**Hand-over after customer visit: 1U horizontal cable organizer with rings**

The customer equips network rooms. Patch cords hang from their plugs there and hide the ports below. They want a 19-inch organizer, one unit high, with rings that take the cords sideways to the rack's edge. It will go out with most of our cabinets: 30,000 a year. It is a cheap accessory, so cost matters a great deal.

**Rack**
- Front panel 482.6 ± 0.4 mm wide, at most 43.65 mm high when finished.
- Hole centres 465.1 x 31.75 mm, for the rack's own M6 screws and cage nuts.
- Opening between the posts: 450 mm.
- The door allows 85 mm forward of the posts' front faces.
- Fitted and removed from the front, with the neighbouring units in place.

**Cords**
- 5 to 7 mm thick, mostly 6 mm, about 40 g a metre.
- Each ring holds 24 cords of 6 mm, filled to no more than 40%. Half a metre of each may hang on one ring.
- Cords go in and out by hand while plugged in at both ends.
- At the left, middle and right, up to 24 cords may have to go through to the rear, plug first. Plug and boot fit in a 15 mm square.
- No edge may cut a jacket.

**Strength and handling**
- No lasting bend under full rings with the cords tugged to twice their weight.
- A 30 N push of the palm at mid-width bows the unit by 3 mm at most.
- At most 350 g, since one hand holds it while the other starts a screw.

**Surroundings:** indoors, +5 to +40 °C. Black, like the cabinets.

**Our means:** the usual ones of a cabinet maker: cutting, punching, press and forming tools, brakes, arc and resistance welding, machining, wet and powder paint. Suppliers offer mouldings, castings, extrusions, wire parts, plating and fasteners.

**Design reasoning**

### What the cords ask for

Twenty-four cords of 6 mm have a section of 24 x 28.3 = 680 mm². At 40% fill, a ring must enclose 1,700 mm².

Their weight on one ring is 24 x 0.5 m x 40 g/m = 480 g, or 4.7 N. Doubled for tugging and rounded up, that gives 10 N a ring.

An opening to the rear needs the same 1,700 mm², and room for the last plug to pass the cords already there. With 23 cords and a 15 mm square, that is about 1,850 mm².

### One blank, or a panel with separate rings

The rings could be tabs on the panel's long edges, bent forward. That saves the joining. But the tabs need about 70 mm on one edge and 90 mm on the other, so the blank grows to some 204 mm wide. In 1.2 mm steel it weighs about 930 g, most of it scrap. A separate panel and four strips need about 380 g. The tabs would also interrupt the edges, where I want stiffness.

Moulded rings clipped into the panel are a closer rival. For a load that hangs for years I would allow about 15 MPa. Under the steady 4.7 N, a leg 9 mm wide then has to be 3.5 mm thick, and the two legs take 7 mm out of a 42 mm height. The clips must also hold against a constant pull. I choose steel rings welded to a steel panel.

### Four rings, three ways through

The rings stand at a pitch of 130 mm, with a window in each of the three bays. Three rings would leave only two bays, and the brief wants three places. Five rings over the same span, with the same 45 mm lands between windows, would leave windows of 52 x 31 mm. That is about 1,600 mm², which is too small. Four rings allow 85 x 31 mm, or about 2,600 mm² after coating.

### A panel that does not bow

A flat 1.2 mm sheet fails the palm test even without windows. Its second moment is 43.4 x 1.2³ / 12 = 6.2 mm⁴. Over 465 mm, 30 N bows it by 48 mm if the screws act as pivots.

I fold both long edges to the rear, 10 mm deep overall. At a window, the two remaining angles have about 335 mm⁴ together, and the bow falls to about 1 mm.

Thicker sheet is the wrong remedy: a flat 3 mm panel still bows by just over 3 mm without windows. With them it weighs about 300 g, and the unit passes 400 g.

The flanges are 444 mm long, so they pass the 450 mm opening with almost 3 mm at each end. Beyond them the panel runs on as flat ears. Where each flange stops, a notch 1.2 mm wide and 2.8 mm deep keeps the bend from tearing into the ear. The ear's root is then 37.8 mm wide.

The ears have slots of 11 x 7 mm. After coating, an M6 screw has about 0.4 mm a side in height and 2.4 mm a side along the panel, which takes up scatter in post spacing.

The panel is 43.4 mm high when bare, and 43.56 mm with 80 µm of powder on each edge.

### A ring that is open but not leaky

Each ring is a strip of S235, 9 x 2 mm, bent five times. It is 42 mm high in the rack, within the panel's own height. Inside it measures 38 x 57 mm, or about 2,150 mm² after coating. That is room for 30 cords.

Round wire would need to be 3.9 mm thick for the same bending strength. It takes almost 4 mm more of the height and carries the lowest cords on a narrow, rounded back. The strip gives them a flat 9 mm.

The lower leg ends in a hook that stands 13 mm above its inner face, so cords cannot slide forward off it. The upper leg turns in, then kicks out as a lip at 40 degrees. Seen from the front, the lip reaches just past the tip of the hook, so no cord can leave straight forward. The installer lays a cord against the front of the hook and slides it up under the lip. The mouth there is 8.5 mm from face to face, or 8.4 mm coated, and a 7 mm cord passes. The lip's bend has a 4 mm inside radius, which turns a rounded back of 6 mm toward the cords.

### Where 10 N goes

- **Lower leg.** The worst place for the load is at the hook, 58 mm from the base: 10 x 58 / 6 mm³ = 97 MPa, against a yield of 235. The leg itself sags by about 0.5 mm. The panel also twists and lowers the front of the ring further; how far is to be tested.
- **Welds.** The base is held at two points 24 mm apart. The pull on one is about 10 x 59 / 24 = 25 N.
- **Ears.** Four full rings put 40 N about 60 mm ahead of the posts. Shared by two ears, over 31.75 mm, that is 38 N at each slot. At the ear's root, 10.5 mm away, half the width gives 38 x 10.5 / 4.5 mm³ = 89 MPa. For DC01 I count on a yield of 140.

### Dies for both pieces

At 30,000 panels and 120,000 rings a year, press tools pay for both.

**Panel:** DC01, 1.2 mm, in a progressive die. The slots stay 2.3 mm from the long edges, nearly two thicknesses. The windows leave 4 mm of flat before each bend. Window corners have a 0.6 mm radius. The burr faces the rear, and a 0.3 mm chamfer takes it off the windows, flange edges and ear outlines.

**Ring:** cropped from slit strip, so there is hardly any scrap, with both ends rounded by an arc that rises 1 mm. It is formed round a mandrel and slides off sideways. The four square bends have a 1.6 mm inside radius, which is tight for this strip, so they run across the rolling direction. Tumbling takes off the burr.

**Joint:** projection welding, one stroke a ring. The strip is too narrow for ordinary spots. Two projections of 3.2 x 0.8 mm in the panel hold the current to its middle, and the weld presses them flat. A flat bar passes through the ring as one electrode.

**Finish:** black powder, baked on after welding so that it covers the joints. Indoors, mild steel needs no zinc under it.

Nothing is bought in but steel and powder. The screws and cage nuts belong to the rack.

### From press to rack

1. Stamp, emboss and flange the panel, then chamfer its rear edges.
2. Crop, form and tumble the rings. Gauge their mouths.
3. Pin the panel face up in the jig through its slots.
4. Set four rings from above. The nests accept them only with the lips on the same side.
5. Weld each ring, and peel a sample from each batch.
6. Degrease, phosphate, coat and bake.
7. Check the height and the slots, then pack.

On site the lips go on top.

### Verdict against the brief

- **Panel size:** met in width, 482.6 mm bare and about 482.8 mm coated. Not yet shown in height: 43.56 mm is nominal, and only 0.09 mm is left for scatter in folding and coat together. Under 80 µm of powder the die must keep the bare panel to 43.49 mm; if it can't, the panel must be drawn narrower before release.
- **Holes and opening:** met.
- **Forward of the posts:** met, 75.6 mm at the lips.
- **24 cords a ring:** met, room for 30.
- **Cords in by hand:** met for 7 mm by size. The mouth has no gate, so whether the top cords of a full ring stay in is to be tested.
- **24 cords to the rear, three places:** met.
- **Jackets:** edges are broken or rolled where cords rub; to be tested on samples.
- **No lasting bend:** met by calculation in ring and ear; the panel's twist and the welds are to be tested.
- **Palm push:** about 1 mm by calculation, to be tested.
- **Mass:** met, 188 + 4 x 28 = 300 g bare, and some 7 g of powder.
- **Front removal:** met. Cords in the rings stay plugged in, but those through a window must be unplugged at one end.
- **Indoor use, black:** met.
- **Cost:** not costed; tools, steel, welding and coating have to be priced for 30,000 a year before the dies are ordered.

The lips are the weak spot. A push across a tip bends the upper leg for good from about 235 x 6 / 72 = 20 N. Strip of 2.5 mm would raise that to 30 N for 28 g more a unit. The cords do not need it, so I keep 2 mm.

The windows let air through, so the unit does not serve as a blanking panel. The painted ears are no reliable earth path; a site that wants a bond needs a paint-piercing washer under one screw.

design.py (build123d, millimetres) builds the pieces and their assembly, and ends with product, the parts list, where each made piece names the folder of its shop programs. Its other words: bodies: what moves as one, the first standing still; joins: how the copies of a body hold; order: each copy with the way it comes from, and how far; stands: false if it is held, hung or bolted down; mounted: what a wall, door or bench holds; set: formed after fitting; carries: the load of its use; yearly: how many are made in a year; spec: the ratings, loads, sizes and flows of such a product; tools: tool points with their payload.

FILE: design.py
"""19-inch 1U horizontal cable organizer: a windowed channel with four split rings welded on."""
from build123d import *


# Panel; its ears mate with the posts of a 19-inch rack, 1U (EIA-310, IEC 60297)
PANEL_LENGTH = 482.6
PANEL_WIDTH = 43.4  # bare; with its coat it stays within the 43.65 of one unit
PANEL_THICKNESS = 1.2
PANEL_BEND_RADIUS = 1  # inside the flanges
FLANGE_LENGTH = 444  # passes the 450 opening between the posts
FLANGE_DEPTH = 10
RELIEF_WIDTH = 1.2  # a notch at each flange end keeps the bend from tearing into the ear
SLOT_PITCH_X = 465.1  # EIA-310 hole centres
SLOT_PITCH_Y = 31.75  # outer holes of one unit
SLOT_LENGTH = 11
SLOT_WIDTH = 7  # passes an M6 rack screw after coating
WINDOW_LENGTH = 85
WINDOW_WIDTH = 31
WINDOW_RADIUS = 0.6
EDGE_BREAK = 0.3  # takes the burr off the rear edges that cords and fingers meet

# Rings, with a window in each bay between them
RING_COUNT = 4
RING_PITCH = 130
RING_WIDTH = 42
RING_HEIGHT = 61
STRIP_WIDTH = 9
STRIP_THICKNESS = 2  # bears the cords; about 20 N across the tip of a lip starts to bend it for good
RING_BEND_RADIUS = 1.6  # the least that this strip bears
HOOK_LENGTH = 14  # from the outside of its leg
SHOULDER_LENGTH = 11  # from the outside of its leg to the root of the lip
LIP_LENGTH = 20
LIP_ANGLE = 40
LIP_BEND_RADIUS = 4
TIP_CROWN = 1  # rise of the arc that ends the hook and the lip
CORD_LOAD = 10

# Two weld projections (sizes of ISO 8167) are embossed in the panel under each ring.
# Welding presses them flat, and the panel is drawn as so set.
PROJECTION_D = 3.2
PROJECTION_HEIGHT = 0.8
WELD_PITCH = 24

RELIEF_DEPTH = PANEL_BEND_RADIUS + 1.5 * PANEL_THICKNESS  # half a thickness past the bend
RING_RADII = [RING_BEND_RADIUS] * 4 + [LIP_BEND_RADIUS]  # inside each bend, from the hook to the lip
SLOTS = GridLocations(SLOT_PITCH_X, SLOT_PITCH_Y, 2, 2)
WINDOWS = GridLocations(RING_PITCH, 0, RING_COUNT - 1, 1)
RINGS = GridLocations(RING_PITCH, 0, RING_COUNT, 1)
RELIEFS = GridLocations(FLANGE_LENGTH + RELIEF_WIDTH, PANEL_WIDTH, 2, 2)
WELDS = GridLocations(RING_PITCH, WELD_PITCH, RING_COUNT, 2)


def make_panel():
    """Shallow channel with two flat ears. Origin: the middle of the front face."""
    hanging = (Align.CENTER, Align.MAX)
    with BuildPart() as panel:
        # Channel
        with BuildSketch(Plane.YZ) as section:
            Rectangle(PANEL_WIDTH, FLANGE_DEPTH, align=hanging)
            with Locations((0, -PANEL_THICKNESS)):
                Rectangle(PANEL_WIDTH - 2 * PANEL_THICKNESS, FLANGE_DEPTH, align=hanging, mode=Mode.SUBTRACT)
            fillet(section.vertices().group_by(Axis.Y)[1], PANEL_BEND_RADIUS)
            fillet(section.vertices().group_by(Axis.Y)[-1], PANEL_BEND_RADIUS + PANEL_THICKNESS)
            chamfer(section.vertices().group_by(Axis.Y)[0].sort_by(Axis.X)[1:3], EDGE_BREAK)
        extrude(amount=FLANGE_LENGTH / 2, both=True)
        # Ears, relieved beside the bends
        with BuildSketch():
            Rectangle(PANEL_LENGTH, PANEL_WIDTH)
            Rectangle(FLANGE_LENGTH, PANEL_WIDTH, mode=Mode.SUBTRACT)
            with RELIEFS:
                SlotOverall(2 * RELIEF_DEPTH, RELIEF_WIDTH, rotation=90, mode=Mode.SUBTRACT)
            with SLOTS:
                SlotOverall(SLOT_LENGTH, SLOT_WIDTH, mode=Mode.SUBTRACT)
        extrude(amount=-PANEL_THICKNESS)
        # Cable windows
        with BuildSketch():
            with WINDOWS:
                RectangleRounded(WINDOW_LENGTH, WINDOW_WIDTH, WINDOW_RADIUS)
        extrude(amount=-PANEL_THICKNESS, mode=Mode.SUBTRACT)
        # Broken rear edges of the windows and the ears
        rear = panel.faces().filter_by(Plane.XY).group_by(Axis.Z)[-2][0]
        window_rims = [edge for rim in rear.inner_wires().sort_by(Axis.X)[2:-2] for edge in rim.edges()]
        ear_rims = rear.outer_wire().edges().filter_by(lambda edge: abs(edge.center().X) > FLANGE_LENGTH / 2 + 2 * RELIEF_WIDTH)
        chamfer([*window_rims, *ear_rims], EDGE_BREAK)
    return panel.part


def ring_corners():
    """Corners (y, z) of the strip's middle line, from the hook round the base to the lip."""
    leg = (RING_WIDTH - STRIP_THICKNESS) / 2
    base = STRIP_THICKNESS / 2
    top = RING_HEIGHT - STRIP_THICKNESS / 2
    hook_end = Vector(HOOK_LENGTH - RING_WIDTH / 2, top)
    lip_root = Vector(RING_WIDTH / 2 - SHOULDER_LENGTH, top)
    lip_end = lip_root + Vector(-LIP_LENGTH, 0).rotate(Axis.Z, -LIP_ANGLE)
    return [hook_end, Vector(-leg, top), Vector(-leg, base), Vector(leg, base), Vector(leg, top), lip_root, lip_end]


def make_ring():
    """Split ring of flat strip. Origin: the middle of the face that is welded to the panel."""
    with BuildPart() as ring:
        # Bent strip
        with BuildSketch(Plane.YZ):
            with BuildLine():
                middle = FilletPolyline(ring_corners(), radius=[r + STRIP_THICKNESS / 2 for r in RING_RADII])
            trace(line_width=STRIP_THICKNESS)
        extrude(amount=STRIP_WIDTH / 2, both=True)
        # Crowned tips
        path = Plane.YZ * middle.wire()
        for end, outward in ((path @ 0, -(path % 0)), (path @ 1, path % 1)):
            with BuildSketch(Plane(end, x_dir=(1, 0, 0), z_dir=Vector(1, 0, 0).cross(outward))):
                with BuildLine():
                    crown = SagittaArc((-STRIP_WIDTH / 2, 0), (STRIP_WIDTH / 2, 0), TIP_CROWN)
                    Line(crown @ 1, crown @ 0)
                make_face()
            extrude(amount=STRIP_THICKNESS / 2, both=True)
    return ring.part


if __name__ == "__main__":
    panel = make_panel()
    ring = make_ring()
    face = Location((0, 0, FLANGE_DEPTH))
    assembly = Compound(children=[
        face * panel,  # Panel-1
        *[face * place * ring for place in RINGS],  # Ring
    ])

ring_names = [f"Ring-{n + 1}" for n in range(RING_COUNT)]
product = {
    "name": "1U horizontal cable organizer with rings",
    "yearly": 30000,
    "pieces": {  # the paint is black powder, RAL 9005, baked on after welding
        "Panel": {"folder": "panel", "material": "steel DC01", "finish": "black paint", "set": True},
        "Ring": {"folder": "ring", "material": "mild steel S235", "finish": "black paint"},
    },
    "bodies": {"frame": ["Panel-1", *ring_names]},
    # Projection welds, one stroke a ring, under a flat bar that passes through the ring. The jig is pinned
    # through the rack slots, and its nests hold each ring square and take it only with its lip at +y
    "joins": [[name, "Panel-1", "weld"] for name in ring_names],
    "order": [{"put": ["Panel-1"]}, {"put": ring_names, "from": [0, 0, 1], "travel": 20}],
    # In the rack the lips are on top, so the cords weigh toward -y.
    "carries": [{"on": [name], "newtons": CORD_LOAD, "way": [0, -1, 0]} for name in ring_names],
    "stands": False,
    "mounted": ["Panel-1"],
    "spec": {
        "size": [PANEL_LENGTH, 43.6, 84],
        "grams": 300,
        "mates": [["Panel-1", "rack 19 1U"]],
        # The cords come out first, then four M6 screws that belong to the rack and are left off
        "swap": {"pull": [0, 0, 1], "grip": "Ring-2", "tools": True},
    },
}
